**Background**
A start-up clears snow from footpaths and courtyards for housing estates. Hand crews arrive too late after a night fall. It needs a tracked snow-sweeping robot with a sensor mast, and wants the first units working at customers' sites next winter. Customers pay for a cleared path, so reliability matters more than price; this is an upper-middle product.

**Goals**
- Sweep a path at least 500 mm wide through 50 mm of fresh snow, at 3 km/h or more.
- Work for 1.5 hours and recharge in about one hour.
- Carry 5 litres of brine (6 kg) and spray it on icy places.
- Climb 15 % ramps and 100 mm kerbs, and stand still on the ramp when stopped or without power.
- Keep a true count of distance while the tracks slip.
- See all round over 550 mm snow banks, and see near obstacles ahead and behind.

**Constraints**
- 60 units a year.
- Pass an 800 mm gate; at most 1,250 mm long and 750 mm high for the service van.
- At most 85 kg with brine, for two people and a ramp.
- The dock exists. Two spring shoes, 330 mm apart, touch the robot from below at 60 mm above the ground and supply 29.2 V at up to 45 A.
- Wet snow and salt, -20 to 40 °C.
- Caretakers fill the brine with gloves on. Moving parts leave at least 25 mm for fingers at the filling opening (ISO 13854).
- The sensors' support stands a 200 N sideways push at its top.
- An emergency stop button on the machine.
- The maker is a small sheet-metal and machining shop with plastic printers. There is no money for moulds or dies, and two fitters build each unit with hand tools.

# The design

**What a winter night asks for**

I expect about 67.5 kg dry against a 59 kg budget, so I load everything with 73.5 kg including brine, or 721 N. A 15 % ramp takes 107 N of that. Rolling in snow, taken as a fifth of the weight, takes 144 N. The belts stand on 2 × 120 × 375 mm, which gives 8 kPa.

Sweeping 50 mm of snow at 100 kg/m³ over 0.58 m and at 1 m/s moves 2.9 kg/s. Thrown at 3.5 m/s, that needs only about 10 N, so packed snow and bristle friction will size the brush drive.

**A battery between two drives**

At 700 W, 1.5 hours takes 1,050 Wh. A 25.6 V, 45 Ah lithium iron phosphate pack holds 1,152 Wh and is 200 mm wide. The body is 415 mm wide inside. Two in-line motors laid across it, 171 mm each, would leave 73 mm between them. Right-angle gearmotors lying lengthwise are 90 mm wide and leave 235 mm, enough for the pack, its foam and the leads.

Each motor gives 21 N m rated and 55 N m peak at 150 rpm. At the belt cord's 66.5 mm radius that is 316 N and 827 N a side, and 3.8 km/h. The 2 N m brakes act through 20:1, so each holds about 600 N without power.

The body is folded 5052 aluminium. Steel of the same gauge would add about 14 kg to its 7.5 kg of sheet and break the 85 kg limit.

**Tracks that hang from one plate**

Each track's axles sit in a 7.94 mm 6061 plate inside the belt loop. Three 40 × 20 mm beams under the floor tie the two plates together, so the thin body carries little of the track loads. The third beam stands close to the idler. In reverse at peak torque both belt runs pull there, about 1,520 N together.

The idler slides 31 mm in a slot, pushed by a screw and clamped from outside. The sprocket's tooth gaps are open on one side to let snow out. Wheels and idlers are turned acetal on sealed stainless bearings. The belts' noses stand ahead of the body up to the idler's axis, 133 mm high, so they meet a kerb first.

**A brush with its motor inside**

The hood is 640 mm over its ends. A 207 mm motor beside it would make 847 mm, too wide for the gate. Behind the hood there is only the finger gap. So the motor lies in the brush core: 83 mm in an 86 mm bore, 12 N m at 300 rpm, or 109 N at the bristle tips. It bolts to a thick aluminium stub that leads heat into the hood's end, and its driver lowers the power when it runs hot.

**Lifted by a screw, carried by the ground**

Two stainless arms run between body and belts to a cross shaft. A 1,000 N self-locking actuator pushes a crank with a lever of 57 mm at the bottom and 72 mm at the top, so it gives at least 57 N m. The moving group, estimated at 12 kg and taken wholly at the brush axis, needs 48 N m.

With a plain pin at its foot, the locked screw would hold the head stiff over every bump. The foot therefore sits in a 16 mm slot, and the ground can lift the head about 15 degrees off the actuator. Heels on the arms end the lift at 18 degrees, where the swinging lid still passes the hood at 31 mm; at 23 degrees it would pass at only 14. The controller stops the actuator half a degree earlier by its potentiometer, after 32 of its 40 mm. Fully raised, the bristles clear the ground by 150 mm.

**Counting metres on ice**

At a grip of 0.1 the belts hold 72 N, less than the ramp asks, so they will slip and their encoders will lie. Lidar alone is doubtful in falling snow. Four sprung, undriven wheels follow behind with magnetic encoders. All four tyres run inside the swept 581 mm.

Each spring gives about 159 N when fitted. Through its 52 degree slope and 15 mm lever it presses the tyre down with 25 N, 76 mm behind the pivot. The wheels can rise 43 mm, which allows a 10 degree pitch; the ramp is 8.5 degrees.

**Brine in front, electronics behind**

A folded bulkhead under the lid's hinge line parts the tank and pump from the electronics, and the front bay drains through the floor. The nose and the level hood are 63 mm apart, too close for the 135 mm deep tank, so it rides inside. The mast stands on the rear deck and puts the lidar's window at 652 to 676 mm. A depth camera looks ahead and a small camera looks back. The stop button's sealed box stands beside them on an arm welded round the mast, and the button ends 6 mm under the lidar's window.

**What sixty a year allows**

Without moulds, panels are laser-cut, folded and powder coated, which asks for flat blanks, mostly one bend radius and clinch nuts. Axles, spacers and wheels are turned. The tail's bracket and arms are milled from 6061 and anodised. The sensor head and deck box are printed in ASA, which stands sunlight. Fork cheeks are milled from phenolic laminate, which salt does not corrode. Belts, motors, drivers, actuator, battery, tank, pump, sensors, bristle rings and tail tyres are bought.

**Leads, building and service**

An 80 A fuse and two contactors feed three drivers, each through its own 40 A fuse. The stop button opens both contactors, and the brakes close. The brush lead crosses the lift in an upward loop with 280 to 290 mm free, held only at its plug and at a clip on the arm. Sensor leads run unbroken down the mast. The stop button's lead lies beside their sleeve under the same ties, and enters by a gland in the deck; if it tears, the contactors open too.

The floor is fitted out first while it is open: drivers, battery, tray, bulkhead, lift and brine system. Then come walls with their gearmotors, tracks, brush head, lid and deck, the tail on the rear cover, and last the deck box. For new bristles the roller drops out of the hood and the rings slide off one end. The battery needs the rear cover and deck off, which is depot work.

**Check against the brief**

- Path width: met, 581 mm. The tracks are 688 mm wide, so their outer 53 mm run on unswept snow and passes must overlap.
- 50 mm of snow: missed with the head square, to be tested with it askew. The body's lowest point is at 60 mm, but the brush stands square to travel and throws snow forward, not aside. Ten metres heap up 29 kg ahead, so the head must stand askew, at an angle worked out against path width, tail track, lift force, lid gap and van length.
- Speed: met by gearing, 3.8 km/h.
- Run time: to be tested in the cold; it uses 91 % of the pack.
- Charging: to be tested; 45 A refills 45 Ah in an hour only without a taper.
- Brine: met for carrying, about 5.2 litres. About 0.4 of them lie below the tank's outlet, so a dip tube inside it reaches down to 2.5 mm above the floor and leaves less than 0.1. At 1.2 l/min that gives a little over four minutes of spray, for icy spots only.
- Ramp: drive force met, 632 N rated against 251 N. On bare ice the belts will slip. The brakes hold the tracks, not the grip. So each robot comes with a kit of ice studs to screw into the belts' bars, two in each; their threads are 7 mm long and end 2.5 mm short of the cords' middle. They are to be tested on an iced ramp, and may mark paving.
- Kerb: missed, and the climb itself is still to be tested. Beyond 10 degrees of pitch the tail forks reach their stops and the tail takes weight off the belts. A 100 mm kerb tilts 375 mm of belt by 15 degrees at first, and by up to about 32 as its edge nears the belt's middle. The forks are too short to follow that, so the whole tail must swing up, in a way still to be worked out. Coming down nose first, the raised brush lands before the belts: at 32 degrees its bristles would reach 57 mm into the ground, almost their whole length. How the robot comes down must be worked out too.
- True distance: missed at a ramp's crest, otherwise to be tested. There the ground 243 mm behind the belts lies 36 mm lower, and the tail wheels fall only 15, so the forks need more droop. The tail tyres scrub sideways in turns.
- Sight over banks: met, 652 mm at the lidar window's foot. How near the cameras see the ground past brush and tail is to be tested.
- Size: met, 688 wide, 676 high and 1,124 mm long with the forks at their rearmost.
- Mass: met by estimate, 73.5 kg; to be weighed.
- Dock: met, contacts 330 mm apart and 60 mm up.
- Cold: a 40 W heater and foam should keep the pack about 32 K above the air; to be tested. So are the seals in wet, salty snow and the closed body at 40 °C. Resistance to salt isn't shown: the lift's shaft, crank, blocks and anchor are bare aluminium beside stainless steel in the brine bay, as are the brush's core, caps and stubs outside it. They need a coating and insulated joints, which at the motor's stub must still pass its heat.
- Finger room: met at the hood, missed at the mast. With the head at the lift's stop, the swinging lid passes the hood at about 31 mm, and there are 37 mm between them with the lid shut. The lid's edge passes the stop button's arm at 31 mm. The open lid's front edge lands on the mast with no gap, so a stay must stop it at least 25 mm short. The brush lead's loop may brush the hood or lid at the lift's stop; its length and clip must be altered until it clears both.
- Filling with gloves on: missed. The lid's latch is almost flush and turns only by a 1.6 mm slot; it needs a low wing handle.
- 200 N push: to be tested. The mast tube sees 59 MPa at its foot, but the printed head and the deck are unproven.
- Stop button: met, 646 mm above the ground. On the deck it would be at only about 340 mm, and a person would have to bend to it.
- Tooling: met for the parts made here, which need no mould or die. A stock belt and tank of these sizes must still be found.
- Building by two fitters with hand tools: to be tested.
- Cost: not costed.

One more weak spot: the lift arms have 5 mm to the wall, about 2 mm to its screw heads, 3 mm to the idlers' nuts and 4 mm to the belts, where packed ice could bind them. This stays open: either the gaps grow, or a freezing trial shows that the arms break free.

**Snow, kerbs and ice: not solved yet**

The model that follows has neither the askew head nor a tail that swings up; the ice studs are a kit and aren't drawn. The snow, the kerb, the other misses above and the test on the iced ramp all hold up its release. That the first units can work next winter isn't shown; this work needs a dated plan.

design.py (build123d, millimetres) builds the pieces and their assembly, and ends with product, the parts list, where each made piece names the folder of its shop programs. Part 1 of 4:

FILE: design.py
"""Tracked snow rover. x to its right, y forward from the rear wall, z up from the ground."""

import math

from build123d import *


SIDES = (-1, 1)  # left, right
X, Y, Z = Vector(1, 0, 0), Vector(0, 1, 0), Vector(0, 0, 1)
ADD, CUT = Mode.ADD, Mode.SUBTRACT

# Stock and fasteners
LIGHT, SKIN, THIN, THICK, HEAVY, QUARTER, PLATE = 1.52, 1.9, 2.28, 3.04, 4.76, 6.35, 7.94  # sheet gauges
BEND_R, HEAVY_R = 4, 6  # inside bend radii
PITCH = {3: 0.5, 4: 0.7, 5: 0.8, 6: 1, 8: 1.25, 10: 1.5}
CORE = {3: 2.5, 4: 3.3, 5: 4.2, 6: 5, 8: 6.8, 10: 8.5}  # tap drills
CLEAR = {3: 3.4, 4: 4.5, 5: 5.5, 6: 6.6, 8: 9, 10: 10.5}
CLINCH = {3: (4.2, 6.3, 1.5), 4: (5.4, 7.9, 2), 5: (6.4, 8.7, 2)}  # shank, body, height
KEY, KEY_LONG, KEY_SINK, KEY_TOP = 6, 36, 3.5, 12.8  # DIN 6885 key on a 20 shaft
SEAT_32, SEAT_42, SEAT_47, SEAT_65, SEAT_19 = 31.9, 41.9, 46.99, 64.99, 18.98  # press seats of the bearings: in acetal, aluminium and laminate

# Body
HALF, NOSE, NOSE_R = 210, 563, 25
INSIDE = HALF - THIN
FLOOR_Z, FLOOR_T = 86, THIN
FLOOR_TOP = FLOOR_Z + FLOOR_T
SEAM_Z, SEAM_TOP = 106, 117  # screw line and height of the floor's flanges
CHIN_Y, CHIN_Z, NOSE_Z, FRONT_SEAM_Z = 536, 118, 124, 140  # the chin slopes up behind the belts, so that they meet a kerb first
SIDE_SCREWS_Y = (70, 210, 400, 500)
FRONT_SCREWS_X, LAP_X, LAP_SCREWS_Z = (-110, 0, 110), 167, (165, 255)
REAR_X, REAR_TOP_Z, REAR_MID_X = 193, 252, 50
PANEL_Y = NOSE - 2 * THIN  # inner face of the front panel
RIDGE_Y, RIDGE_Z, DECK_SLOPE, LID_SLOPE = 320, 329, 4, 8
DECK = Pos(0, RIDGE_Y, RIDGE_Z) * Rot(DECK_SLOPE, 0, 0)  # origin on the ridge, z = 0 the top face
LID = Pos(0, RIDGE_Y, RIDGE_Z) * Rot(-LID_SLOPE, 0, 0)
DECK_LONG, LID_LONG, STRIP_END, RIDGE_GAP = 258, 246, -248, 1.5
LEDGE_X, STUD_X, STUDS_Y = 183, 194, (-225, -125, -25)
GASKET, GASKET_SET, LIP_SEAL, LIP_GAP = 3.2, 2.4, 4, 2.6  # the foam under the lid and on the bulkhead, free and squeezed
HINGES_X, HINGE_LONG, HINGE_R, LEAF, LEAF_WIDE, HINGE_HOLE = (-116, -34, 116), 80, 2.5, 1.2, 30, (26, 23)
HINGE_HOLE_Y, HINGE_HOLES_X = HINGE_HOLE[1], [x + s * HINGE_HOLE[0] for x in HINGES_X for s in SIDES]
LATCH_Y, STOP_LEAD_AT, SWITCH_AT = 194, (105, -190), (146, -165)  # on the lid and on the deck
LEAD_X, LEAD_Y = 138, -288  # slots for the deck box's leads
BEAM_W, BEAM_H, REAR_BEAM_Y, NOSE_BEAM_Y, BEAM_SCREWS_X, BEAM_PAIR = 40, 20, 100, 460, (-188, -142, 142, 188), 11

# Tracks
TRACK_X, BELT_W, CARCASS, CORD, BAR_H, BARS = 284, 120, 9, 4.5, 5, 30
LUG_W, LUG_H, LUGS = 28, 16, 37
SPROCKET, SPROCKET_R, TEETH = (119, 210), 62, 11
IDLER, IDLER_R, TENSION = (497, 133), 58, (-21, 10)
ROAD_Y, ROAD_R = (38, 161, 266, 413), 41
ROAD_Z = BAR_H + CARCASS + ROAD_R
PLATE_X = 228  # inner face of the track plate
PLATE_OUT = PLATE_X + PLATE
COLLAR, WHEEL_W, DISH, GROOVE = 8, 86, 8, 34
SPIGOT_D, WASHER_T, AXLE_D, SHOULDER_D, WHEEL_SEAT = 14, 4.5, 15, 19.5, 9  # for 6002 bearings
IDLER_AXLE_D, IDLER_FLANGE, IDLER_SEAT, IDLER_WASHER_T, NUT_W, NUT_LONG, NUT_T = 20, 52, 12, 3, 14, 22, 5  # for 6004 bearings
POST_LONG, POSTS = 100, ((107, 103), (314, 102), (387, 152))
JACK_Y, JACK_OFF, JACK_PAIR, JACK_LONG = 408, 4.3, 13, 90
SHAFT_D, PILOT_D, DRIVE_BOLT_R, HEAD_SINK = 20, 60, 38, 7
BEARING_X, BEARING_GAP, SLEEVE, SPROCKET_W, SPROCKET_X = 205, 24, 9, 64, 252
GEARBOX = 90

# Lift and brush
PIVOT, LIFT_RANGE, RAISED, TOUCH = (340, 140), (-10, 18), 17.5, -4  # the actuator ends at RAISED; at TOUCH the bristles meet level ground
ARM_X, ARM_CRANK_Y, ARM_SCREWS = 215, 600, ((644, 137), (698, 148))
BLOCK_X, BLOCK_W, HUB_D, HUB_SPIGOT, HUB_LONG, HUB_BORE = 175, 25, 32, 30, 41, SHAFT_D + 0.03
CRANK_X, CRANK_LONG, CRANK_ANGLE, CLEVIS_W, CLEVIS_GAP = 75, 72, 40, 36, 20.6
ANCHOR, ANCHOR_TOE_Y, ANCHOR_T, FLOAT = (540, 120), 517, 15, 16  # the actuator's foot floats in a slot, which lets the ground lift the head by 15 degrees
BRUSH, BRUSH_R, RINGS, RING_W = (744, 138), 110, 12, 46.5
HOOD_X = 320
HOOD_IN = HOOD_X - QUARTER
HOOD = ((626, 169), (649, 259), (735, 287), (779, 272), (765, 212))
HOOD_R, SKIRT_AT, SKIRT_SLOPE, SKIRT_LONG, SKIRT_W = 8, (629, 161), 14, 140, 12
CORE_D, CORE_WALL, CORE_HALF, CAP_SCREW_X, CAP_ANGLE, CAP_LONG, DISC_X, DISC_W = 90, 2, 296, 284.5, 50, 17, 42, 24
STUB_BOLT_R, STUB_ANGLES, STUB_SEAT, STUB_FLOAT = 19, (-100, -50, 50, 100), 20, 2
MOTOR_STUB_LONG, MOTOR_BOLT_R, MOTOR_ANGLES, LEAD_SLOT = 40, 18, (-135, 0, 135), (12, 13, 19)
CLIP_T, CLIP_LOOP, CLIP_X, MOTOR_LEAD = 1.2, (17, 7.2), 250, 11
PLUG_TILT, SERVICE_LOOP = 20, (100, 14, 80)  # the brush's plug points up into the lead's loop: its rising run, crown and radius

# Tail
TAIL_X, TAIL_PIVOT, FORK_BACK, TYRE_R, TYRE_W = (-251, -74, 74, 251), (-129, 92), 76, 57, 72
TAIL_HAND, TAIL_LEAN = (1, -1, 1, -1), (0, 28, 28, 0)  # the side toward which an arm rises; its lean forward
FORK_DROP = TAIL_PIVOT[1] - TYRE_R
BUMP, DROOP, STOP_H = 30, 12, 16  # on level ground a wheel can rise 43 and fall 15
FORK_IN, FORK_OUT, LUG_IN, LUG_OUT = 39, 45, 46.35, 54.35
BRIDGE_W, BRIDGE_Z, BRIDGE_SCREW = 12, (-18, 7), (0, -12)
ARM_REAR, ARM_FRONT, UPPER, LOWER, EYE_R = -25, 11, (66, 102), (76, 63), 11
KNOB, KNOB_R, REST_T, SPRING_ANGLE = (-15, -1), 5, 5, 52
GUIDE_D, GUIDE_FROM, WINDOW_FROM, SPRING_FIT, SPRING_FREE, SPRING_D, SPRING_WIRE = 16, 30, 46, 50, 60, 15.4, 2.5
LINK_T, YOKE_T = 8, 5
BRACKET_Y, BRACKET_T, OUTRIGGER, OUTRIGGER_W = -45, 12, (117, 210), 20
ARCH_FOOT, ARCH_TOP, ARCH_POCKET = (100, 229), (28, 265), (9, 25, 6, 3)  # the pockets in the arch's shoulders: from, to, width, depth
TAIL_BOLT_X, TAIL_BOLTS_Z, WEDGE_SCREWS = 101, (157, 218), ((154, 177), (136, 136))
BAR_Y, BAR_HALF, BAR_W, BAR_T, BAR_SCREWS_X, STRAP_SCREW_Y = -140, 168, 22, 11, (-154, 0, 154), -118
ENCODER_D, ENCODER_BOARD_D, ENCODER_BOLT_R, ENCODER_RING, ENCODER_CAP, NOTCH = 39, 36, 14, 6, 28, 7
ENCODER_BOLTS, ENCODER_SEAT = [(0, s * ENCODER_BOLT_R) for s in SIDES], ENCODER_CAP - 4.6
TAIL_SPACER_D, WHEEL_LEAD, TIED_Y = 16, 5, -17  # the wheels' leads are tied in pairs under the lower spacers
TIED_DROP = (TAIL_SPACER_D + WHEEL_LEAD) / 2

# Mast, sensor head and deck box
MAST_Y, MAST_D, MAST_WALL, MAST_TOP, FOOT_H, FOOT_SINK = 140, 28, 2, 579, 51, 30
FOOT = DECK * Pos(0, -177, HEAVY)  # top of the foot plate
FOOT_BOLTS = [(x, y) for x in (-46, 46) for y in (-43, 43)]
HEAD_BOLTS = [(x, y) for x in (-21, 21) for y in (-21, 21)]
NECK, HEAD_W, HEAD_H, HEAD_BACK, HEAD_FRONT, LIDAR_EAR, CAMERA_SCREW_X = 22, 148, 33, -20, 12, (34, -13), 38
WIRE_WELL_Y, WIRE_Z, WIRE_HOLES_Y, WIRE_HOLE = -15, 13, (-11, 6), 11
TIES_Z, SLEEVE_D, SLEEVE_OFF = (411, 511), 15, (-17.2, -13)
STOP_X, STOP_Z, STOP_BOX = 114, 568, (60, 50)  # the stop button's box: its middle, its foot, its width and height; the button ends under the lidar's window
STOP_BOLTS = [(x, y) for x in (-20, 20) for y in (-12, 12)]
BOX = DECK * Pos(0, LEAD_Y, -THIN)  # on the rear cover's top
BOX_L, BOX_W, BOX_BASE, COVER_L, COVER_H, COVER_WALL = 156, 54, 12.5, 132, 35, 2.5
SEAM_W, SEAM_DEEP = 0.8, 0.5  # seam lines round the head and the box's base
BOX_GASKET, COVER_Z = 2, BOX_BASE + 1.4  # free thickness, and the cover's foot on the squeezed gasket
BOX_BOLTS = [(x, y) for x in (-72, 72) for y in (-16, 16)]
BOX_POSTS, PLUGS_X, GLAND_Z, MAST_GLAND_X = ((20, -20), (20, 20)), (-22, -2, 33, 52), 15, -36
JUNCTION, JUNCTION_HOLES, JUNCTION_Z = (84, 29), [(x, y) for x in (-38, 38) for y in (-10, 10)], COVER_H - COVER_WALL - 5  # it hangs in the cover
JUNCTION_PLUGS = {"controller": (17, -3), **{f"wheel {k + 1}": (16 * k - 22, 9) for k in range(4)}}
SENSOR_LEAD, SEAL_HOLE_R = 2.5, 1.8
ANTENNA, ANTENNA_X, ANTENNA_FEED, COAX, COAX_BEND = (15, 40, 0.8), -52, 14, 1.13, 5  # under the cover's roof, clear of the metal body

# Inside the body
BATTERY, BATTERY_Y, HEATER = (200, 280, 130), 165, 1.5
TRAY_X, TRAY_POST_LONG, TRAY_POSTS = 105, 141.6, [(x, y) for x in (-107, 107) for y in (40, 290)]
TRAY_Z = FLOOR_TOP + TRAY_POST_LONG + THIN
PADS_Y, PAD, SIDE_PAD, END_PAD = (38, 160, 292), 6, (230, 100), (180, 60)
BATTERY_Z = FLOOR_TOP + PAD + HEATER
EAR = 3  # mounting ears of the bought units
DRIVERS, DRIVER_EAR = ((-167, 169), (167, 169), (-167, 268)), 41
CONTACTORS, CONTACTOR_EAR = ((165, 243), (165, 291)), 27
PUMP_AT, PUMP_INLET_Y, PUMP_EARS = (154, 422), -47, [(x, y) for x in (-30, 30) for y in (-10, 45)]
TANK_AT, TANK, TANK_BOLTS, TANK_OUTLET_Y = (-76, 435), (240, 135, 185), [(x, y) for x in (-85, 85) for y in (-35, 35)], -52
NOZZLES_X, NOZZLE_Y, DRAINS = (-140, 0, 140), 517, [(x, 374) for x in (-190, 190)]
CONTACT_X, CONTACT_Y, CONTACT_DROP = 165, 58, 22  # the contacts' faces stand 6 below the beams
COMPUTER_AT, COMPUTER_EARS = (-35, 100), [(x, y) for x in (-45, 45) for y in (-44, 44)]
BULKHEAD_Y, BULKHEAD_JOG, BULKHEAD_EAVE, BULKHEAD_SCREW = (317, 337), (163, 178), 300, (354, 200)  # it steps forward over the lift shaft
BULKHEAD_FRONT = BULKHEAD_Y[1] + LIGHT
FUSE_AT, FUSE_EAR, FUSE_WINDOW = (122, 272), 63, (96, 32)
FUSE_STUDS = {"battery": (-36, 8), "main": (-14, 8), "branches": (8, 8), "control": (-38, -9), "left": (-22, -9), "brush": (-6, -9), "right": (14, -9)}
BULKHEAD_GLANDS = {"pump": (10, 284), "lift": (36, 284), "brush": (-113.5, 281)}
CONTROLLER_AT, CONTROLLER, STANDOFF = (0, 225), (150, 100), 10
CONTROLLER_HOLES = [(x, y) for x in (-70, 0, 70) for y in (-45, 45)]
CONTROLLER_PLUGS = {"left drives": (-54, 41), "heater": (-36, 41), "right drive": (-15, 41), "battery": (-26, 41), "contactors": (15, 41), "pump": (34, 41),
                    "lift": (53, 38), "computer": (-45, -41), "deck box": (-18, -41), "stop": (18, -41), "supply": (50, -40)}
BATTERY_POLE, CHARGE_POLE, BATTERY_SOCKET, DRIVER_PLUG, HEATER_TAB_X, MOTOR_PLUG = (72, 105), (60, 20), (12, 98), (23, 34), -36, (150, 54)


# ---------------------------------------------------------------- Features


def polar(r, angle, centre=(0, 0)):
    return centre[0] + r * math.cos(math.radians(angle)), centre[1] + r * math.sin(math.radians(angle))


def circle_of(count, r, first=0, centre=(0, 0)):
    return [polar(r, first + 360 * k / count, centre) for k in range(count)]


def turn(point, angle):
    return polar(math.hypot(*point), math.degrees(math.atan2(point[1], point[0])) + angle)


def shifted(points, by):
    return [(x + by[0], y + by[1]) for x, y in points]


def both_halves(corners):
    return [*corners, *((-x, *rest) for x, *rest in reversed(corners))]


def rectangle(u0, u1, v0, v1, r=0):
    return [(u0, v0, r), (u1, v0, r), (u1, v1, r), (u0, v1, r)]


def facing(point, way, across=None):
    return Plane(point, x_dir=across, z_dir=way).location


def outline(corners):
    """A sketch through corners (u, v) or (u, v, radius)."""
    with BuildSketch() as sketch:
        Polygon(*[c[:2] for c in corners], align=None)
        for u, v, *radius in corners:
            if any(radius):
                fillet(sketch.vertices().sort_by_distance((u, v, 0))[0], radius[0])
    return sketch.sketch


def slot(a, b, width):
    run = Vector(*b) - Vector(*a)
    with BuildSketch() as sketch:
        with Locations((Vector(*a) + Vector(*b)) / 2):
            SlotCenterToCenter(run.length, width, rotation=math.degrees(math.atan2(run.Y, run.X)))
    return sketch.sketch


def hull(circles):
    """The taut band round circles (u, v, r), counter-clockwise: for each, the angles at which the band comes and leaves."""
    leaves = [math.degrees(math.atan2(b[1] - a[1], b[0] - a[0]) - math.acos((a[2] - b[2]) / math.dist(a[:2], b[:2])))
              for a, b in zip(circles, circles[1:] + circles[:1])]
    return [(leaves[k - 1], leaves[k - 1] + (leave - leaves[k - 1]) % 360) for k, leave in enumerate(leaves)]


def band(circles, grow=0):
    arcs = [[polar(c[2] + grow, angle, c) for angle in (a, (a + b) / 2, b)] for c, (a, b) in zip(circles, hull(circles))]
    with BuildSketch() as sketch:
        with BuildLine():
            for k, arc in enumerate(arcs):
                Line(arcs[k - 1][2], arc[0])
                ThreePointArc(*arc)
        make_face()
    return sketch.sketch


def bent(points, t, radii=None):
    """Corners of a bent sheet's section: points are one face's mould lines, and the metal lies to their left."""
    ways = [(Vector(*b) - Vector(*a)).normalized() for a, b in zip(points, points[1:])]
    near, far = [], []
    for k, point in enumerate(points):
        before, after = ways[max(k - 1, 0)], ways[min(k, len(ways) - 1)]
        other = Vector(*point) + Z.cross(before + after) * (t / (1 + before.dot(after)))
        r = radii[k - 1] if radii and 0 < k < len(ways) else BEND_R
        sizes = (0, 0) if k in (0, len(ways)) else (r + t, r) if before.cross(after).Z > 0 else (r, r + t)
        near.append((*point, sizes[0]))
        far.append((other.X, other.Y, sizes[1]))
    return near + far[::-1]


def prism(shapes, plane, depth, mode, at):
    """Extrudes corners, a sketch or several sketches."""
    shapes = [shapes] if isinstance(shapes, Sketch) else shapes if isinstance(shapes[0], Sketch) else [outline(shapes)]
    place = at * plane.location
    extrude([place * face for shape in shapes for face in shape.faces()], depth, dir=Plane(place).z_dir, mode=mode)


def along_x(shapes, x0, x1, mode=ADD, at=Pos()):
    prism(shapes, Plane.YZ.offset(min(x0, x1)), abs(x1 - x0), mode, at)


def along_y(shapes, y0, y1, mode=ADD, at=Pos()):
    prism(shapes, Plane.XZ.offset(-max(y0, y1)), abs(y1 - y0), mode, at)


def along_z(shapes, z0, z1, mode=ADD, at=Pos()):
    prism(shapes, Plane.XY.offset(min(z0, z1)), abs(z1 - z0), mode, at)


def block(x0, x1, y0, y1, z0, z1, r=0, mode=ADD, at=Pos()):
    along_z(rectangle(x0, x1, y0, y1, r), z0, z1, mode, at)


def rods(d, points, way, length, mode=ADD, at=Pos()):
    with Locations(*[at * facing(point, way) for point in points]):
        Cylinder(d / 2, length, align=(Align.CENTER, Align.CENTER, Align.MIN), mode=mode)


def holes(d, points, way, depth, at=Pos()):
    rods(d, points, way, depth, CUT, at)


def tapped(m, points, way, depth, at=Pos()):
    """Blind threads, with the tap drill two pitches deeper."""
    holes(m, points, way, depth, at)
    holes(CORE[m], points, way, depth + 2 * PITCH[m], at)


def level(points, z=0):
    return [(x, y, z) for x, y in points]


def sideways(points, x=0):
    return [(x, y, z) for y, z in points]


def upright(points, y=0):
    return [(x, y, z) for x, z in points]


def turned(profile, mode=ADD, at=Pos()):
    """Revolves corners (diameter, z) or (diameter, z, chamfer) about z."""
    corners = []
    for k, (d, z, *size) in enumerate(profile):
        here = Vector(d / 2, z)
        others = [Vector(p[0] / 2, p[1]) for p in (profile[k - 1], profile[(k + 1) % len(profile)])]
        corners += [tuple(here + (other - here).normalized() * size[0])[:2] for other in others] if size else [(d / 2, z)]
    revolve((at * Plane.XZ.location * outline(corners)).faces(), Axis(at.position, Plane(at).z_dir), mode=mode)


def tube(outer, inner, length, edge=0.4):
    with BuildPart() as part:
        corners = [(inner, 0), (outer, 0), (outer, length), (inner, length)]
        turned([(*corner, edge) for corner in corners] if edge else corners)
    return part.part


def keyway(z0, z1, at=Pos()):
    block(0, KEY_TOP, -KEY / 2, KEY / 2, z0, z1, mode=CUT, at=at)


def key_seat(middle):
    along_x(slot((0, middle - (KEY_LONG - KEY) / 2), (0, middle + (KEY_LONG - KEY) / 2), KEY - 0.03), SHAFT_D / 2 - KEY_SINK, SHAFT_D, CUT)  # P9


def countersunk(points, way, depth, at=Pos()):
    """Holes for M5 screws to ISO 10642."""
    holes(CLEAR[5], points, way, depth, at)
    for point in points:
        turned([(0, -2.85), (CLEAR[5], -2.85), (11.2, 0), (0, 0)], CUT, at * facing(point, -way))


def double_d(d, flats):
    with BuildSketch() as sketch:
        Circle(d / 2)
        Rectangle(flats, d + 2, mode=Mode.INTERSECT)
    return sketch.sketch


# ---------------------------------------------------------------- Body

FLOOR_NUTS = [  # M4 clinch nuts under the floor
    *[(x, y + s * DRIVER_EAR) for x, y in DRIVERS for s in SIDES],
    *[(x + s * CONTACTOR_EAR, y) for x, y in CONTACTORS for s in SIDES],
    *shifted(PUMP_EARS, PUMP_AT),
]
TRAY_NUTS = shifted(COMPUTER_EARS, COMPUTER_AT)
BLOCK_BOLTS = [(s * (BLOCK_X + BLOCK_W / 2), PIVOT[0] + k * BEAM_PAIR) for s in SIDES for k in SIDES]
ANCHOR_BOLTS, ANCHOR_SCREWS = [[(CRANK_X + s * BEAM_PAIR, y) for s in SIDES] for y in (NOSE_BEAM_Y, ANCHOR_TOE_Y)]
TANK_REAR, TANK_FRONT = [shifted(TANK_BOLTS[k::2], TANK_AT) for k in (0, 1)]  # the front pair passes the nose beam
FUSE_SCREWS = [(FUSE_AT[0] + s * FUSE_EAR, FUSE_AT[1]) for s in SIDES]
REAR_CORNERS = [(s * REAR_X, z) for s in SIDES for z in (SEAM_Z, REAR_TOP_Z)]
REAR_MIDDLE = [(s * REAR_MID_X, SEAM_Z) for s in SIDES]
FRONT_LOW = [(x, FRONT_SEAM_Z) for x in FRONT_SCREWS_X]
FRONT_LAPS = [(s * LAP_X, z) for s in SIDES for z in LAP_SCREWS_Z]
TAIL_BOLTS = [(s * TAIL_BOLT_X, z) for s in SIDES for z in TAIL_BOLTS_Z]
DRIVE_BOLTS, PLATE_BOLTS = [circle_of(4, DRIVE_BOLT_R, first, SPROCKET) for first in (45, 0)]
BRUSH_LEAD_AT = (-60, 200)  # socket in the front panel, above the highest riser


def make_floor():
    """Tray with four flanges and a sloping chin; the open corners and two holes drain it"""
    knee, front_top = BEND_R + FLOOR_T, FRONT_SEAM_Z + SEAM_TOP - SEAM_Z
    with BuildPart() as part:
        along_z(both_halves([(INSIDE - knee, THICK + knee, 3), (INSIDE - knee, CHIN_Y - 4)]), FLOOR_Z, FLOOR_TOP)
        along_y(bent([(-INSIDE, SEAM_TOP), (-INSIDE, FLOOR_Z), (INSIDE, FLOOR_Z), (INSIDE, SEAM_TOP)], FLOOR_T), 18, CHIN_Y - 8)
        along_x(bent([(THICK, SEAM_TOP), (THICK, FLOOR_Z), (REAR_BEAM_Y, FLOOR_Z)], FLOOR_T), -176, 176)
        along_x(bent([(NOSE_BEAM_Y, FLOOR_Z), (CHIN_Y, FLOOR_Z), (PANEL_Y, CHIN_Z), (PANEL_Y, front_top)], FLOOR_T), -190, 190)
        for s in SIDES:
            holes(CLINCH[5][0], [(s * INSIDE, y, SEAM_Z) for y in SIDE_SCREWS_Y], -s * X, FLOOR_T)
        holes(CLINCH[5][0], upright(REAR_MIDDLE, THICK), Y, FLOOR_T)
        holes(CLINCH[5][0], upright(FRONT_LOW, PANEL_Y), -Y, FLOOR_T)
        holes(CLINCH[4][0], level(FLOOR_NUTS, FLOOR_Z), Z, FLOOR_T)
        holes(CLEAR[6], level([*BLOCK_BOLTS, *ANCHOR_BOLTS, *ANCHOR_SCREWS, *TRAY_POSTS, *TANK_REAR, *TANK_FRONT,
                               *[(x, REAR_BEAM_Y) for x in BEAM_SCREWS_X]], FLOOR_Z), Z, FLOOR_T)
        holes(12.4, level([*[(x, NOZZLE_Y) for x in NOZZLES_X], *DRAINS], FLOOR_Z), Z, FLOOR_T)
        holes(14.3, [(s * CONTACT_X, CONTACT_Y, FLOOR_Z) for s in SIDES], Z, FLOOR_T)
    return part.part


def make_side_wall(side):
    """Wall with a rear flange, a rolled nose corner, and ledges for deck and lid."""
    knee, seat = BEND_R + THIN, THIN + GASKET_SET
    with BuildPart() as part:
        along_z(bent([(180, THICK), (HALF, THICK), (HALF, NOSE), (150, NOSE)], THIN, (BEND_R, NOSE_R - THIN)), FLOOR_Z + 1, RIDGE_Z)
        a, b = -THIN - knee, -seat - knee
        along_x([(-330, 30), (-330, -THIN - THICK), (-246, -THIN - THICK), (-246, a - 2), (-243, a - 2), (-243, a), (-8, a),
                 (-8, a - 2), (-5, a - 2), (-5, -2.6), (4, -2.6), (4, 30)], 0, HALF, CUT, DECK)
        along_x([(-4, 30), (-4, -2.6), (5, -2.6), (5, b - 2), (8, b - 2), (8, b), (210, b), (210, b - 2), (213, b - 2), (213, 30)], 0, HALF, CUT, LID)
        block(0, HALF, 0, 11, 296, RIDGE_Z, mode=CUT)
        block(0, HALF, 528, NOSE, 292, RIDGE_Z, mode=CUT)
        block(0, HALF, CHIN_Y, NOSE, FLOOR_Z, NOSE_Z, mode=CUT)
        along_y(bent([(HALF, a - 1), (HALF, -THIN), (LEDGE_X, -THIN)], THIN), -243, -8, at=DECK)
        along_y(bent([(HALF, b - 1), (HALF, -seat), (LEDGE_X, -seat)], THIN), 8, 210, at=LID)
        along_z([(LEDGE_X, 209), (203, 209), (203, 239, 19), (LEDGE_X, 239)], -seat - THIN, -seat, at=LID)  # backs the gasket in the corner
        holes(CLEAR[4] + 0.5, [(STUD_X, y, -THIN) for y in STUDS_Y], -Z, THIN, DECK)
        holes(CLINCH[5][0], upright(REAR_CORNERS[2:], THICK), Y, THIN)
        holes(6, upright(FRONT_LAPS[2:], NOSE), -Y, THIN)
        holes(6, [(HALF, y, SEAM_Z) for y in SIDE_SCREWS_Y], -X, THIN)
        holes(PILOT_D + 0.4, [(HALF, *SPROCKET)], -X, THIN)
        holes(CLEAR[6], sideways(DRIVE_BOLTS, HALF), -X, THIN)
        holes(33, [(HALF, *PIVOT)], -X, THIN)
        holes(5, [(HALF, *BULKHEAD_SCREW)], -X, THIN)
        if side < 0:
            mirror(about=Plane.YZ, mode=Mode.REPLACE)
    return part.part


def make_side_wall_left():
    return make_side_wall(-1)


def make_side_wall_right():
    return make_side_wall(1)


def under(frame, slope, depth, y):
    """The point (y, z) that lies depth under a sloping top face."""
    return y, frame.position.Z + (y - RIDGE_Y) * math.tan(math.radians(slope)) - depth / math.cos(math.radians(slope))


def make_front_panel():
    """Closes the nose; its ledge takes the lid's gasket and latch"""
    face = NOSE - THIN
    with BuildPart() as part:
        along_x(bent([(face, NOSE_Z), under(LID, -LID_SLOPE, THIN + GASKET_SET, face), under(LID, -LID_SLOPE, THIN + GASKET_SET, face - 28)], THIN),
                -182, 182)
        holes(6, upright(FRONT_LOW, face), -Y, THIN)
        holes(CLINCH[5][0], upright(FRONT_LAPS, face), -Y, THIN)
        holes(25.4, upright([BRUSH_LEAD_AT], face), -Y, THIN)
    return part.part


def make_rear_cover():
    """Rear wall, folded over into the strip that carries the deck box."""
    with BuildPart() as part:
        along_x(bent([under(DECK, DECK_SLOPE, THIN, RIDGE_Y + STRIP_END), under(DECK, DECK_SLOPE, THIN, 0), (0, FLOOR_Z + 1)], THICK), 1.5 - HALF, HALF - 1.5)
        holes(6, upright(REAR_CORNERS + REAR_MIDDLE), Y, THICK)
        holes(CLEAR[8], upright(TAIL_BOLTS), Y, THICK)
        holes(CLINCH[4][0], level(BOX_BOLTS), -Z, THICK, BOX)
        for s in SIDES:
            block(s * LEAD_X - 13, s * LEAD_X + 13, LEAD_Y - 8, LEAD_Y + 8, -8, 0, 3, CUT, DECK)
    return part.part


def make_deck():
    with BuildPart() as part:
        block(-HALF, HALF, -DECK_LONG, -RIDGE_GAP, -THIN, 0, 1.5)
        holes(4, [(s * STUD_X, y, 0) for s in SIDES for y in STUDS_Y], -Z, THIN)
        holes(CLINCH[4][0], [(x, -HINGE_HOLE_Y, 0) for x in HINGE_HOLES_X], -Z, THIN)
        holes(12.3, level([STOP_LEAD_AT]), -Z, THIN)
        holes(16.3, level([SWITCH_AT]), -Z, THIN)
        holes(CLEAR[5], level(FOOT_BOLTS, -HEAVY), -Z, THIN, DECK.inverse() * FOOT)
    return part.part


def make_bulkhead():
    """Parts the electrics from the brine. Its roof lies under the ridge and leads what drips in to the drained front bay"""
    (low, high), (under_jog, over_jog), knee = BULKHEAD_Y, BULKHEAD_JOG, BEND_R + LIGHT
    lip = [under(DECK, DECK_SLOPE, THIN + LIP_GAP + LIGHT, RIDGE_Y - back) for back in (18, 5)]
    roof = Pos(0, high, BULKHEAD_EAVE) * Rot(math.degrees(math.atan2(lip[1][1] - BULKHEAD_EAVE, lip[1][0] - high)), 0, 0)  # y runs up it
    ears, ear_end = (over_jog + 10, BULKHEAD_EAVE - 10), BULKHEAD_SCREW[0] + 10
    with BuildPart() as part:
        along_x(bent([*lip, (high, BULKHEAD_EAVE), (high, over_jog), (low, under_jog), (low, FLOOR_TOP), (PIVOT[0] + BEAM_W / 2, FLOOR_TOP)], LIGHT),
                0.5 - INSIDE, INSIDE - 0.5)
        for s in SIDES:
            block(s * (INSIDE - knee - 2), s * HALF, 0, NOSE, ears[0] - 2, ears[1] + 2, mode=CUT)
            block(s * (INSIDE - BEND_R), s * HALF, 13, 60, -30, 30, mode=CUT, at=roof)
            block(s * (INSIDE - FLOOR_T - 0.5), s * HALF, 0, NOSE, FLOOR_Z, SEAM_TOP + 1, mode=CUT)
            block(s * (INSIDE - FLOOR_T - BEND_R), s * HALF, 0, NOSE, FLOOR_Z, FLOOR_TOP + knee + 2, mode=CUT)
        along_z(bent([(-INSIDE, ear_end), (-INSIDE, high), (INSIDE, high), (INSIDE, ear_end)], LIGHT), *ears)
        for s in SIDES:
            holes(CLINCH[4][0], [(s * INSIDE, *BULKHEAD_SCREW)], -s * X, LIGHT)
        holes(CLEAR[6], level(BLOCK_BOLTS, FLOOR_TOP), Z, LIGHT)
        holes(CLINCH[4][0], upright(FUSE_SCREWS, high), Y, LIGHT)
        for d, at in zip((12.3, 12.3, 20.3), BULKHEAD_GLANDS.values()):
            holes(d, upright([at], high), Y, LIGHT)
        (x, z), (long, tall) = FUSE_AT, FUSE_WINDOW
        along_y(rectangle(x - long / 2, x + long / 2, z - tall / 2, z + tall / 2, 3), high, BULKHEAD_FRONT, CUT)
    return part.part


def make_bulkhead_seal():
    """Foam strip between the bulkhead's lip and the deck"""
    with BuildPart() as part:
        block(0.5 - LEDGE_X, LEDGE_X - 0.5, -17.5, -8.5, 0, LIP_SEAL, 1)
    return part.part


def make_deck_beam():
    """Channel under the mast"""
    with BuildPart() as part:
        along_x(bent([(62, -24), (62, 0), (-62, 0), (-62, -24)], THIN), -180, 180)
        holes(CLINCH[5][0], level(FOOT_BOLTS), -Z, THIN)
        along_z([outline(rectangle(s * 122 - 42, s * 122 + 42, -35, 35, 12)) for s in SIDES], -THIN, 0, CUT)
    return part.part


def make_lid():
    with BuildPart() as part:
        along_z(both_halves([(HALF, RIDGE_GAP, 1.5), (HALF, LID_LONG, NOSE_R)]), -THIN, 0)
        holes(CLINCH[4][0], [(x, HINGE_HOLE_Y, 0) for x in HINGE_HOLES_X], -Z, THIN)
        along_z(double_d(19.3, 16.3), -THIN, 0, CUT, Pos(0, LATCH_Y))  # cam lock cut-out
    return part.part


def make_lid_gasket():
    """Narrow foam strip under the lid's sides and front; the hinge side is left free"""
    with BuildPart() as part:
        along_z(both_halves([(197, 12), (197, 231, 16)]), -GASKET, 0)
        along_z(both_halves([(192, 0), (192, 226, 11)]), -GASKET, 0, CUT)
    return part.part


def make_lead_grommet():
    """Foam pad that closes a slot of the rear cover round its lead"""
    with BuildPart() as part:
        block(-21, 21, -15, 15, -PAD, 0, 3)
        holes(11, [(0, 0, 0)], -Z, PAD)
    return part.part


def make_beam(slots, drilled=(), threaded=()):
    """Ties both track plates under the floor"""
    with BuildPart() as part:
        block(-PLATE_X, PLATE_X, -BEAM_W / 2, BEAM_W / 2, -BEAM_H, 0)
        along_z([slot((a, 0), (b, 0), 26) for a, b in slots], -BEAM_H, 0, CUT)
        for s in SIDES:
            tapped(8, [(s * PLATE_X, k * BEAM_PAIR, -BEAM_H / 2) for k in SIDES], -s * X, 18)
        for d, points in ((CLEAR[6], drilled), (6, threaded)):
            if points:
                holes(d, level(points), -Z, BEAM_H)
    return part.part


def make_front_beam():
    return make_beam([(s * 18, s * 158) for s in SIDES], drilled=shifted(BLOCK_BOLTS, (0, -PIVOT[0])))


def make_nose_beam():
    """Holds the track plates' noses square under the idlers, and takes the actuator's push."""
    return make_beam([(-135, -17), (35, 40), (110, 186)], drilled=shifted(ANCHOR_BOLTS + TANK_FRONT, (0, -NOSE_BEAM_Y)))


def make_rear_beam():
    return make_beam([(s * 18, s * 118) for s in SIDES], threaded=[(x, 0) for x in BEAM_SCREWS_X])


def make_battery_tray():
    """Shelf on four posts, which holds the battery down and carries the electronics; it lifts out between the gearmotors"""
    knee, end = BEND_R + THIN, BATTERY[1] / 2 + 1 + THIN
    with BuildPart() as part:
        block(knee - TRAY_X, TRAY_X - knee, BATTERY_Y - end + knee, BATTERY_Y + end - knee, TRAY_Z - THIN, TRAY_Z)
        along_z([outline(rectangle(-x - 9, x + 9, y - 12, y + 12, 5)) for x, y in TRAY_POSTS[2:]], TRAY_Z - THIN, TRAY_Z)
        along_y(bent(both_halves([(TRAY_X, TRAY_Z - 26), (TRAY_X, TRAY_Z)]), THIN), BATTERY_Y - 108, BATTERY_Y + 108)
        along_x(bent([(BATTERY_Y + end, TRAY_Z - 26), (BATTERY_Y + end, TRAY_Z), (BATTERY_Y - end, TRAY_Z), (BATTERY_Y - end, TRAY_Z - 26)], THIN), -45, 45)
        holes(7, level(TRAY_POSTS, TRAY_Z), -Z, THIN)
        holes(CLINCH[4][0], level(TRAY_NUTS, TRAY_Z), -Z, THIN)
        holes(4.2, level(shifted(CONTROLLER_HOLES, CONTROLLER_AT), TRAY_Z), -Z, THIN)
    return part.part


def post(long):
    with BuildPart() as part:
        turned([(0, 0), (12, 0, 0.5), (12, long, 0.5), (0, long)])
        tapped(6, [(0, 0, 0)], Z, 16)
        tapped(6, [(0, 0, long)], -Z, 16)
    return part.part


def make_tray_post():
    return post(TRAY_POST_LONG)  # keeps the battery from sliding sideways


def make_battery_pad():
    with BuildPart() as part:
        block(-85, 85, -8, 8, -PAD, 0, 2)
    return part.part


def make_jacket_pad(long, wide):
    """Closed-cell foam that keeps the heater's warmth in the battery"""
    with BuildPart() as part:
        block(-long / 2, long / 2, -wide / 2, wide / 2, 0, PAD, 5)
    return part.part


def make_base_pad():
    return make_jacket_pad(BATTERY[0], BATTERY[1] + 8)


def make_side_pad():
    return make_jacket_pad(*SIDE_PAD)


def make_end_pad():
    return make_jacket_pad(*END_PAD)


def make_charge_contact():
    """Copper button that the dock's shoe presses on, with an M6 stem"""
    with BuildPart() as part:
        turned([(0, -4), (30, -4, 1.5), (30, 0), (10, 0), (10, CONTACT_DROP - 2, 0.5), (6, CONTACT_DROP - 2), (6, CONTACT_DROP + 22, 0.8), (0, CONTACT_DROP + 22)])
    return part.part


def make_contact_bush():
    with BuildPart() as part:
        turned([(10.3, -CONTACT_DROP), (32, -CONTACT_DROP, 1), (38, -8), (38, 0), (14, 0), (14, FLOOR_T - 0.3, 0.4), (10.3, FLOOR_T - 0.3)])
    return part.part


def make_contact_washer():
    return tube(24, 6.5, 6)


def board(length, width, drilled):
    with BuildPart() as part:
        block(-length / 2, length / 2, -width / 2, width / 2, 0, 1.6)
        holes(3.2, level(drilled), Z, 1.6)
    return part.part


def make_controller_board():
    return board(*CONTROLLER, CONTROLLER_HOLES)


def make_junction_board():
    return board(*JUNCTION, JUNCTION_HOLES)


def make_encoder_board():
    with BuildPart() as part:
        rods(ENCODER_BOARD_D, [(0, 0, 0)], Z, 1)
        holes(3.2, level(ENCODER_BOLTS), Z, 1)
    return part.part


# ---------------------------------------------------------------- Tracks

BELT_WHEELS = [(*SPROCKET, SPROCKET_R), (ROAD_Y[0], ROAD_Z, ROAD_R), (ROAD_Y[-1], ROAD_Z, ROAD_R), (*IDLER, IDLER_R)]
SPROCKET_PHASE = sum(hull(BELT_WHEELS)[0]) / 2  # a tooth stands in the middle of the wrap
BEAM_BOLTS = [(y + k * BEAM_PAIR, FLOOR_Z - BEAM_H / 2) for y in (REAR_BEAM_Y, PIVOT[0], NOSE_BEAM_Y) for k in SIDES]
JACK_BOLTS = [(JACK_Y, IDLER[1] + k * JACK_PAIR) for k in SIDES]


def round_the_belt(count, first):
    """Even places along the belt's cords from the middle of the sprocket's wrap: v = 0 is the inner face, +v outward."""
    wraps, spans = hull(BELT_WHEELS), []
    for k, (wheel, (a, b)) in enumerate(zip(BELT_WHEELS, wraps)):
        after = BELT_WHEELS[(k + 1) % len(wraps)]
        spans += [(math.radians(b - a) * (wheel[2] + CORD), wheel, a, True), (math.dist(polar(wheel[2], b, wheel), polar(after[2], b, after)), wheel, b, False)]
    length, places = sum(span[0] for span in spans), []
    for k in range(count):
        run = (spans[0][0] / 2 + (k + first) * length / count) % length
        for long, wheel, angle, curved in spans:
            if run <= long:
                break
            run -= long
        angle += math.degrees(run / (wheel[2] + CORD)) * curved
        places.append(Pos(*polar(0 if curved else run, angle + 90, polar(wheel[2], angle, wheel))) * Rot(0, 0, angle - 90))
    return places


def make_belt():
    """Cord-reinforced rubber track with cross bars, square recesses and one row of drive lugs."""
    top = CARCASS + BAR_H
    bar = outline(both_halves([(11.5, CARCASS - 3), (7, top)]))
    lug = outline(both_halves([(7, -LUG_H), (13.7, 2)]))
    with BuildPart() as part:
        along_x(band(BELT_WHEELS, CARCASS), -BELT_W / 2, BELT_W / 2)
        along_x([at * bar for at in round_the_belt(BARS, 0.15)], -BELT_W / 2, BELT_W / 2)
        along_x(band(BELT_WHEELS), -BELT_W / 2, BELT_W / 2, CUT)
        along_x([at * lug for at in round_the_belt(LUGS, 0.5)], -LUG_W / 2, LUG_W / 2)
        between = round_the_belt(BARS, 0.65)
        along_x([at * outline(rectangle(-8, 8, CARCASS - 3, top)) for at in between], -9, 9, CUT)
        for s in SIDES:
            along_x([at * outline(rectangle(-4, 4, CARCASS - 1, top)) for at in between], s * 26, s * BELT_W / 2, CUT)
    return part.part


def make_track_plate():
    """Carries the axles and the sprocket's cartridge; the idler's nut slides in the slot"""
    (y, z), (u, v), reach = IDLER, SPROCKET, (NUT_LONG - NUT_W) / 2
    with BuildPart() as part:
        along_x([(14, 37, 12), (430, 37, 14), (NOSE_BEAM_Y + BEAM_W / 2, FLOOR_Z - BEAM_H, 10), (y + 30, z - 22, 14), (y + 30, z + 28, 16), (360, 174),
                 (u + 54, v + 6, 20), (u + 35, v + 49, 26), (u - 35, v + 49, 26), (u - 53, v - 5), (14, 76, 14)], 0, PLATE)
        along_x([outline(c) for c in ([(50, 96, 6), (88, 96, 6), (88, 118, 6), (128, 122, 6), (128, 80, 6), (236, 80, 8), (176, 154, 10), (76, 154, 8)],
                                      [(262, 82, 8), (294, 82, 8), (294, 126, 6), (308, 126, 5), (308, 166, 6), (192, 190, 6), (190, 166, 8)],
                                      rectangle(372, NOSE_BEAM_Y - 30, 80, 106, 6), rectangle(PIVOT[0], JACK_Y - 6.5, z - 10, z + 10, 4))], 0, PLATE, CUT)
        along_x([slot((a + 34, ROAD_Z - 1), (b - 34, ROAD_Z - 1), 18) for a, b in zip(ROAD_Y, ROAD_Y[1:])], 0, PLATE, CUT)
        along_x(slot((y + TENSION[0] - reach, z), (y + TENSION[1] + reach, z), NUT_W + 0.3), 0, PLATE, CUT)
        holes(PILOT_D + 0.3, [(0, *SPROCKET)], X, PLATE)
        holes(SPIGOT_D, [(0, y, ROAD_Z) for y in ROAD_Y], X, PLATE)
        holes(HUB_D + 4, [(0, *PIVOT)], X, PLATE)
        holes(7, sideways([*PLATE_BOLTS, *POSTS]), X, PLATE)
        holes(CLEAR[8], sideways(BEAM_BOLTS), X, PLATE)
        holes(5, sideways(JACK_BOLTS), X, PLATE)
    return part.part


def make_track_cover():
    columns = ((110, 152, 5), (178, 214, 5), (237, 261, 4), (286, 310, 3), (335, 356, 2))  # from, to, rows
    with BuildPart() as part:
        along_x([(52, 67, 2), (370, 63, 1), (378, 77, 4), (402, 77, 3), (410, 64, 2), (466, 128, 8), (459, 175, 3),
                 (100, 237, 3), (80, 217, 4), (68, 215, 2), (28, 103, 8)], 0, SKIN)
        holes(52, [(0, y - 8, ROAD_Z + 2) for y in ROAD_Y[1:3]], X, SKIN)
        along_x([slot((a, 131 + 13.5 * k), (b, 131 + 13.5 * k), 4.6) for a, b, rows in columns for k in range(rows)], 0, SKIN, CUT)
        along_x([slot((118 + 15.5 * k, 117), (128 + 15.5 * k, 100), 2.6) for k in range(16) if k != 12], 0, SKIN, CUT)
        along_x([slot(a, b, 2.6) for a, b in (((71, 184), (54, 120)), ((82, 160), (67, 104)), ((94, 130), (86, 102)),
                                              ((419, 150), (388, 113)), ((439, 148), (396, 96)))], 0, SKIN, CUT)
        holes(7, sideways(POSTS), X, SKIN)
    return part.part


def make_cover_post():
    return post(POST_LONG)


def make_spool(radius, seat, deep):
    """A wheel with a groove for the belt's lugs and a seat for a bearing at each end."""
    d, root, face, bore = 2 * radius, 2 * (radius - LUG_H - 3), WHEEL_W - DISH, round(seat) - 4
    a = TRACK_X - PLATE_OUT - COLLAR - GROOVE / 2
    with BuildPart() as part:
        turned([(seat, 0, 0.5), (d, 0, 1.5), (d, a), (root, a), (root, a + GROOVE), (d, a + GROOVE),
                (d, WHEEL_W, 1.5), (d - 12, WHEEL_W), (d - 12 - DISH, face),
                (seat, face, 0.5), (seat, face - deep), (bore, face - deep), (bore, deep), (seat, deep)])
        size, count, ring, depth = (8, 6, 24.5, 16) if radius == ROAD_R else (20, 8, 37, face)
        holes(size, level(circle_of(count, ring), face), -Z, depth)
        if radius == ROAD_R:
            holes(14, level(circle_of(8, 29.5)), Z, a)  # they lighten the inner flange
    return part.part


def make_road_wheel():
    return make_spool(ROAD_R, SEAT_32, WHEEL_SEAT)


def make_idler():
    return make_spool(IDLER_R, SEAT_42, IDLER_SEAT)


AXLE_END = COLLAR + WHEEL_W - DISH + 0.3


def make_wheel_axle():
    """Stub axle; z = 0 lies on the track plate"""
    with BuildPart() as part:
        turned([(0, -7), (SPIGOT_D - 0.04, -7, 0.6), (SPIGOT_D - 0.04, 0), (26, 0, 0.5), (26, COLLAR - 1, 0.5), (SHOULDER_D, COLLAR - 1),
                (SHOULDER_D, COLLAR), (AXLE_D - 0.02, COLLAR), (AXLE_D - 0.02, AXLE_END, 0.6), (0, AXLE_END)])
        tapped(6, [(0, 0, -7)], Z, 17)
        tapped(6, [(0, 0, AXLE_END)], -Z, 15)
    return part.part


def make_idler_axle():
    """Hollow axle; a bolt through it clamps its wide flange on the track plate (z = 0) from outside"""
    with BuildPart() as part:
        turned([(CLEAR[10], 0, 0.5), (IDLER_FLANGE, 0, 0.5), (IDLER_FLANGE, COLLAR - 1, 0.5), (25, COLLAR - 1), (25, COLLAR),
                (IDLER_AXLE_D - 0.02, COLLAR), (IDLER_AXLE_D - 0.02, AXLE_END, 0.6), (CLEAR[10], AXLE_END, 0.5)])
    return part.part


def make_idler_washer():
    return tube(25, CLEAR[10], IDLER_WASHER_T)

def make_idler_nut():
    """Slides in the track plate's slot, which keeps it from turning; z = 0 lies on the plate's inner face"""
    with BuildPart() as part:
        block(-15, 15, -13, 13, -NUT_T, 0, 3)
        with BuildSketch():
            SlotOverall(NUT_LONG, NUT_W)
        extrude(amount=PLATE - 0.5)
        holes(10, [(0, 0, -NUT_T)], Z, NUT_T + PLATE)
    return part.part


def make_hub_washer():
    with BuildPart() as part:
        turned([(CLEAR[6], 0), (SHOULDER_D, 0), (SHOULDER_D, 0.8), (28, 0.8), (28, WASHER_T, 0.5), (CLEAR[6], WASHER_T)])
    return part.part


def make_jack_block():
    """Nut for the screw that pushes the idler forward"""
    with BuildPart() as part:
        block(-7, 7, -JACK_PAIR - 7, JACK_PAIR + 7, 0, 12, 2)
        holes(CLEAR[5], [(0, k * JACK_PAIR, 0) for k in SIDES], Z, 12)
        holes(6, [(-7, 0, JACK_OFF)], X, 14)
    return part.part


CARTRIDGE_END = BEARING_X - HALF + 2 * 14 + BEARING_GAP + 7


def make_cartridge():
    """Holds two 6204 bearings and the seal, and spaces the track plate from the wall (z = 0)"""
    a, flange, pilot = BEARING_X - HALF, PLATE_X - HALF, PILOT_D - 0.05
    with BuildPart() as part:
        turned([(SEAT_47, a, 0.6), (pilot, a, 0.6), (pilot, 0), (90, 0, 0.6), (90, flange, 0.6), (pilot, flange),
                (pilot, CARTRIDGE_END, 0.6), (SEAT_47, CARTRIDGE_END, 0.6),
                (SEAT_47, a + 14 + BEARING_GAP), (41, a + 14 + BEARING_GAP), (41, a + 14), (SEAT_47, a + 14)])
        holes(CLEAR[6], level(circle_of(4, DRIVE_BOLT_R, 45)), Z, flange)  # screws to the gearmotor
        holes(11, level(circle_of(4, DRIVE_BOLT_R, 45), flange), -Z, HEAD_SINK)
        holes(6, level(circle_of(4, DRIVE_BOLT_R)), Z, flange)  # screws of the track plate
    return part.part


HUB_FROM = 2 * 14 + BEARING_GAP + SLEEVE  # along the drive shaft
HUB_TO = SPROCKET_X + SPROCKET_W - DISH - BEARING_X
DRIVE_KEYS = (-42, (HUB_FROM + HUB_TO) / 2 - 0.5)


def make_drive_shaft():
    """z = 0 is the shoulder at the inner bearing; the bearings' seat is k5"""
    with BuildPart() as part:
        turned([(0, -68), (SHAFT_D - 0.03, -68, 0.8), (SHAFT_D - 0.03, -4), (26, -4, 0.4), (26, 0, 0.4), (SHAFT_D + 0.01, 0),
                (SHAFT_D + 0.01, HUB_FROM - SLEEVE), (SHAFT_D - 0.03, HUB_FROM - SLEEVE + 1),
                (SHAFT_D - 0.03, HUB_TO - 0.5, 0.8), (0, HUB_TO - 0.5)])
        for middle in DRIVE_KEYS:
            key_seat(middle)
        tapped(6, [(0, 0, HUB_TO - 0.5)], -Z, 15)
    return part.part


def make_bearing_spacer():
    return tube(26, SHAFT_D + 0.2, BEARING_GAP)


def make_seal_sleeve():
    with BuildPart() as part:
        turned([(SHAFT_D + 0.05, 0, 0.4), (27, 0), (30, 1.5), (30, SLEEVE, 0.4), (SHAFT_D + 0.05, SLEEVE, 0.4)])
    return part.part


def make_sprocket():
    """The belt lies on the teeth and on the smooth outer rim; snow leaves the gaps on the open side"""
    d, rim, hub = 2 * SPROCKET_R, TRACK_X - SPROCKET_X + GROOVE / 2, BEARING_X + HUB_FROM - SPROCKET_X
    gap = outline(both_halves([(7.5, SPROCKET_R - LUG_H - 5, 6), (15.2, SPROCKET_R + 2)]))
    with BuildPart() as part:
        turned([(75, 0, 0.5), (d, 0, 1.5), (d, SPROCKET_W, 1.5), (d - 10, SPROCKET_W), (d - 10 - DISH, SPROCKET_W - DISH),
                (SHAFT_D, SPROCKET_W - DISH, 0.5), (SHAFT_D, hub, 0.5), (75, hub)])
        along_z([Rot(0, 0, 360 * (k + 0.5) / TEETH - 90) * gap for k in range(TEETH)], 0, rim, CUT)
        holes(20, level(circle_of(6, 27, 30)), Z, SPROCKET_W)
        keyway(0, SPROCKET_W)
    return part.part


# ---------------------------------------------------------------- Lift and brush

CRANK_TIP = polar(CRANK_LONG, CRANK_ANGLE, PIVOT)
ACTUATOR_LONG = math.dist(CRANK_TIP, ANCHOR)
FLOAT_ANGLE = math.degrees(math.atan2(CRANK_TIP[1] - ANCHOR[1], CRANK_TIP[0] - ANCHOR[0]))
LIFT_SHAFT_HALF = ARM_X + HUB_LONG  # the end washers seat on the shaft and leave the arms their end play
LIFT_KEYS = (CRANK_X, *[s * (ARM_X + HUB_LONG / 2 - 0.5) for s in SIDES])


def make_lift_shaft():
    with BuildPart() as part:
        rods(SHAFT_D, [(0, 0, -LIFT_SHAFT_HALF)], Z, 2 * LIFT_SHAFT_HALF)
        for s in SIDES:
            tapped(6, [(0, 0, s * LIFT_SHAFT_HALF)], -s * Z, 16)
        for middle in LIFT_KEYS:
            key_seat(middle)
    return part.part


def make_arm_hub(bore=HUB_BORE):
    """Keyed hub, welded into a lift arm and reamed there; z = 0 is the arm's inner face"""
    lead_in = 0.6 + (HUB_BORE - bore) / 2
    with BuildPart() as part:
        turned([(bore, 0, lead_in), (HUB_SPIGOT, 0, 0.4), (HUB_SPIGOT, HEAVY), (HUB_D, HEAVY), (HUB_D, HUB_LONG, 0.5), (bore, HUB_LONG, lead_in)])
        keyway(0, HUB_LONG)
    return part.part


def make_lift_block():
    """Sleeve bearing block; the origin lies on the shaft's axis"""
    foot = FLOOR_TOP + LIGHT - PIVOT[1]  # it stands on the bulkhead's flange
    with BuildPart() as part:
        along_z([(-BEAM_W / 2, foot, 3), (BEAM_W / 2, foot, 3), (BEAM_W / 2, 19, 14), (-BEAM_W / 2, 19, 14)], 0, BLOCK_W)
        holes(26, [(0, 0, 0)], Z, BLOCK_W)
        tapped(6, [(k * BEAM_PAIR, foot, BLOCK_W / 2) for k in SIDES], Y, 16)
    return part.part


def make_lift_bush():
    """Its flange passes the wall and takes the arm's thrust"""
    end = ARM_X - BLOCK_X - 0.4
    with BuildPart() as part:
        turned([(SHAFT_D + 0.2, 0, 0.6), (26.06, 0, 0.8), (26.06, BLOCK_W), (32, BLOCK_W), (32, end, 0.6), (SHAFT_D + 0.2, end, 0.6)])
    return part.part


def make_crank():
    with BuildPart() as part:
        along_z(band([(0, 0, 19), (CRANK_LONG, 0, 10)]), -CLEVIS_W / 2, CLEVIS_W / 2)
        block(CRANK_LONG - 32, CRANK_LONG + 20, -20, 20, -CLEVIS_GAP / 2, CLEVIS_GAP / 2, mode=CUT)
        holes(SHAFT_D + 0.03, [(0, 0, -CLEVIS_W / 2)], Z, CLEVIS_W)
        holes(8, [(CRANK_LONG, 0, -CLEVIS_W / 2)], Z, CLEVIS_W)
        chamfer([edge for face in part.faces().filter_by(Axis.Z) if abs(face.center().Z) > CLEVIS_GAP / 2 + 1
                 for wire in face.inner_wires() for edge in wire.edges()], 0.3)
        holes(6, [(-19, 0, 0)], X, 19)
        keyway(-CLEVIS_W / 2, CLEVIS_W / 2)
    return part.part


def make_anchor():
    """Slotted clevis for the actuator's foot. The origin lies on the pin, which the head's weight holds in the slot's front end"""
    foot, heel, toe = FLOOR_TOP - ANCHOR[1], NOSE_BEAM_Y - 10 - ANCHOR[0], CHIN_Y - 5 - ANCHOR[0]
    on_slot = lambda run, aside: turn((run, aside), FLOAT_ANGLE)
    with BuildPart() as part:
        along_z([(heel, foot, 1), (toe, foot, 2), (*on_slot(-11, 5), 10), (*on_slot(-9, -10), 8), (*on_slot(FLOAT + 10, -10), 8),
                 (*on_slot(FLOAT + 10, (polar(FLOAT + 10, FLOAT_ANGLE)[1] - foot - ANCHOR_T) / -math.cos(math.radians(FLOAT_ANGLE))), 8), (heel, foot + ANCHOR_T, 2)],
                -CLEVIS_W / 2, CLEVIS_W / 2)
        block(heel, 20, foot + ANCHOR_T, 30, -CLEVIS_GAP / 2, CLEVIS_GAP / 2, mode=CUT)
        along_z(slot((0, 0), on_slot(FLOAT, 0), 8.05), -CLEVIS_W / 2, CLEVIS_W / 2, CUT)
        holes(6, [(NOSE_BEAM_Y - ANCHOR[0], foot, k * BEAM_PAIR) for k in SIDES], Y, ANCHOR_T)
        tapped(6, [(ANCHOR_TOE_Y - ANCHOR[0], foot, k * BEAM_PAIR) for k in SIDES], Y, 11)
    return part.part


def make_clevis_pin():
    groove = CLEVIS_W + 0.3  # for a DIN 6799 clip
    with BuildPart() as part:
        turned([(0, -2.5), (12, -2.5, 0.5), (12, 0), (7.95, 0), (7.95, groove), (6, groove), (6, groove + 0.8),
                (7.95, groove + 0.8), (7.95, groove + 3.5, 0.6), (0, groove + 3.5)])
    return part.part


def make_lift_arm(side):
    """Runs between wall and belt, cranks out ahead of the idler, and ends as the bright plate on the hood's end."""
    (y, z), out, beam = PIVOT, ARM_X + HEAVY, -BEAM_W / 2
    # At the top of the lift the heel meets the front beam, so that the floating head cannot be thrown higher
    heel = [(*shifted([turn(at, -LIFT_RANGE[1])], PIVOT)[0], r) for *at, r in ((beam - 18, -68, 6), (beam, -68, 3), (beam, -36, 8))]
    with BuildPart() as part:
        along_z(bent([(out, y - 70), (out, ARM_CRANK_Y), (HOOD_X + HEAVY, ARM_CRANK_Y), (HOOD_X + HEAVY, 740)], HEAVY, (HEAVY_R, HEAVY_R)), 70, 170)
        along_x([*heel, (500, z - 24, 30), (570, 86), (632, 86), (732, 104, 5), (721, 163, 5), (626, 146), (570, 146), (y - 20, z + 25, 22)],
                200, 340, Mode.INTERSECT)
        along_x([slot((382, 139), (430, 137), 18), slot((530, 129), (556, 120), 24)], ARM_X, out, CUT)  # solid where it lands on the nose beam
        holes(HUB_SPIGOT + 0.2, [(ARM_X, y, z)], X, HEAVY)
        holes(7, sideways(ARM_SCREWS, HOOD_X), X, HEAVY)
        if side < 0:
            mirror(about=Plane.YZ, mode=Mode.REPLACE)
        else:
            holes(7, [(CLIP_X, ARM_CRANK_Y, ARM_SCREWS[0][1])], Y, HEAVY)  # for the lead's clip
    return part.part


def make_lift_arm_left():
    return make_lift_arm(-1)


def make_lift_arm_right():
    return make_lift_arm(1)


def make_hood():
    lip = Vector(*HOOD[3]) + (Vector(*HOOD[4]) - Vector(*HOOD[3])).normalized() * 23
    with BuildPart() as part:
        along_x(bent([(lip.X, lip.Y), *HOOD[3::-1]], THIN, [HOOD_R - THIN] * 3), -HOOD_IN, HOOD_IN)
    return part.part


STUB_BOLTS = [polar(STUB_BOLT_R, angle, BRUSH) for angle in STUB_ANGLES]
MOTOR_BOLTS = [polar(MOTOR_BOLT_R, angle) for angle in MOTOR_ANGLES]


def make_hood_end(side):
    """Closes the hood and carries the roller's stub; its outer edge is rounded."""
    with BuildPart() as part:
        along_x([(632, 90, 8), (750, 102, 16), (770, 122, 16), (*HOOD[4], 40), *[(*c, HOOD_R) for c in HOOD[3::-1]]], 0, QUARTER)
        fillet(part.faces().sort_by(Axis.X)[-1].edges(), 4)
        holes(6, sideways(ARM_SCREWS), X, QUARTER)
        countersunk(sideways(STUB_BOLTS, QUARTER), -X, QUARTER)
        holes(12, [(0, 748, 176)], X, QUARTER)
        if side < 0:
            mirror(about=Plane.YZ, mode=Mode.REPLACE)
    return part.part


def make_hood_end_left():
    return make_hood_end(-1)


def make_hood_end_right():
    return make_hood_end(1)


def make_hood_skirt():
    """Drip edge along the hood's end."""
    with BuildPart() as part:
        block(-SKIRT_W / 2, SKIRT_W / 2, 0, SKIRT_LONG, 0, THICK, 1.5)
    return part.part


CORE_SCREWS = [(x, angle) for x, first in ((-CAP_SCREW_X, CAP_ANGLE), (DISC_X + DISC_W / 2, 90), (CAP_SCREW_X, CAP_ANGLE)) for angle in (first, first + 180)]
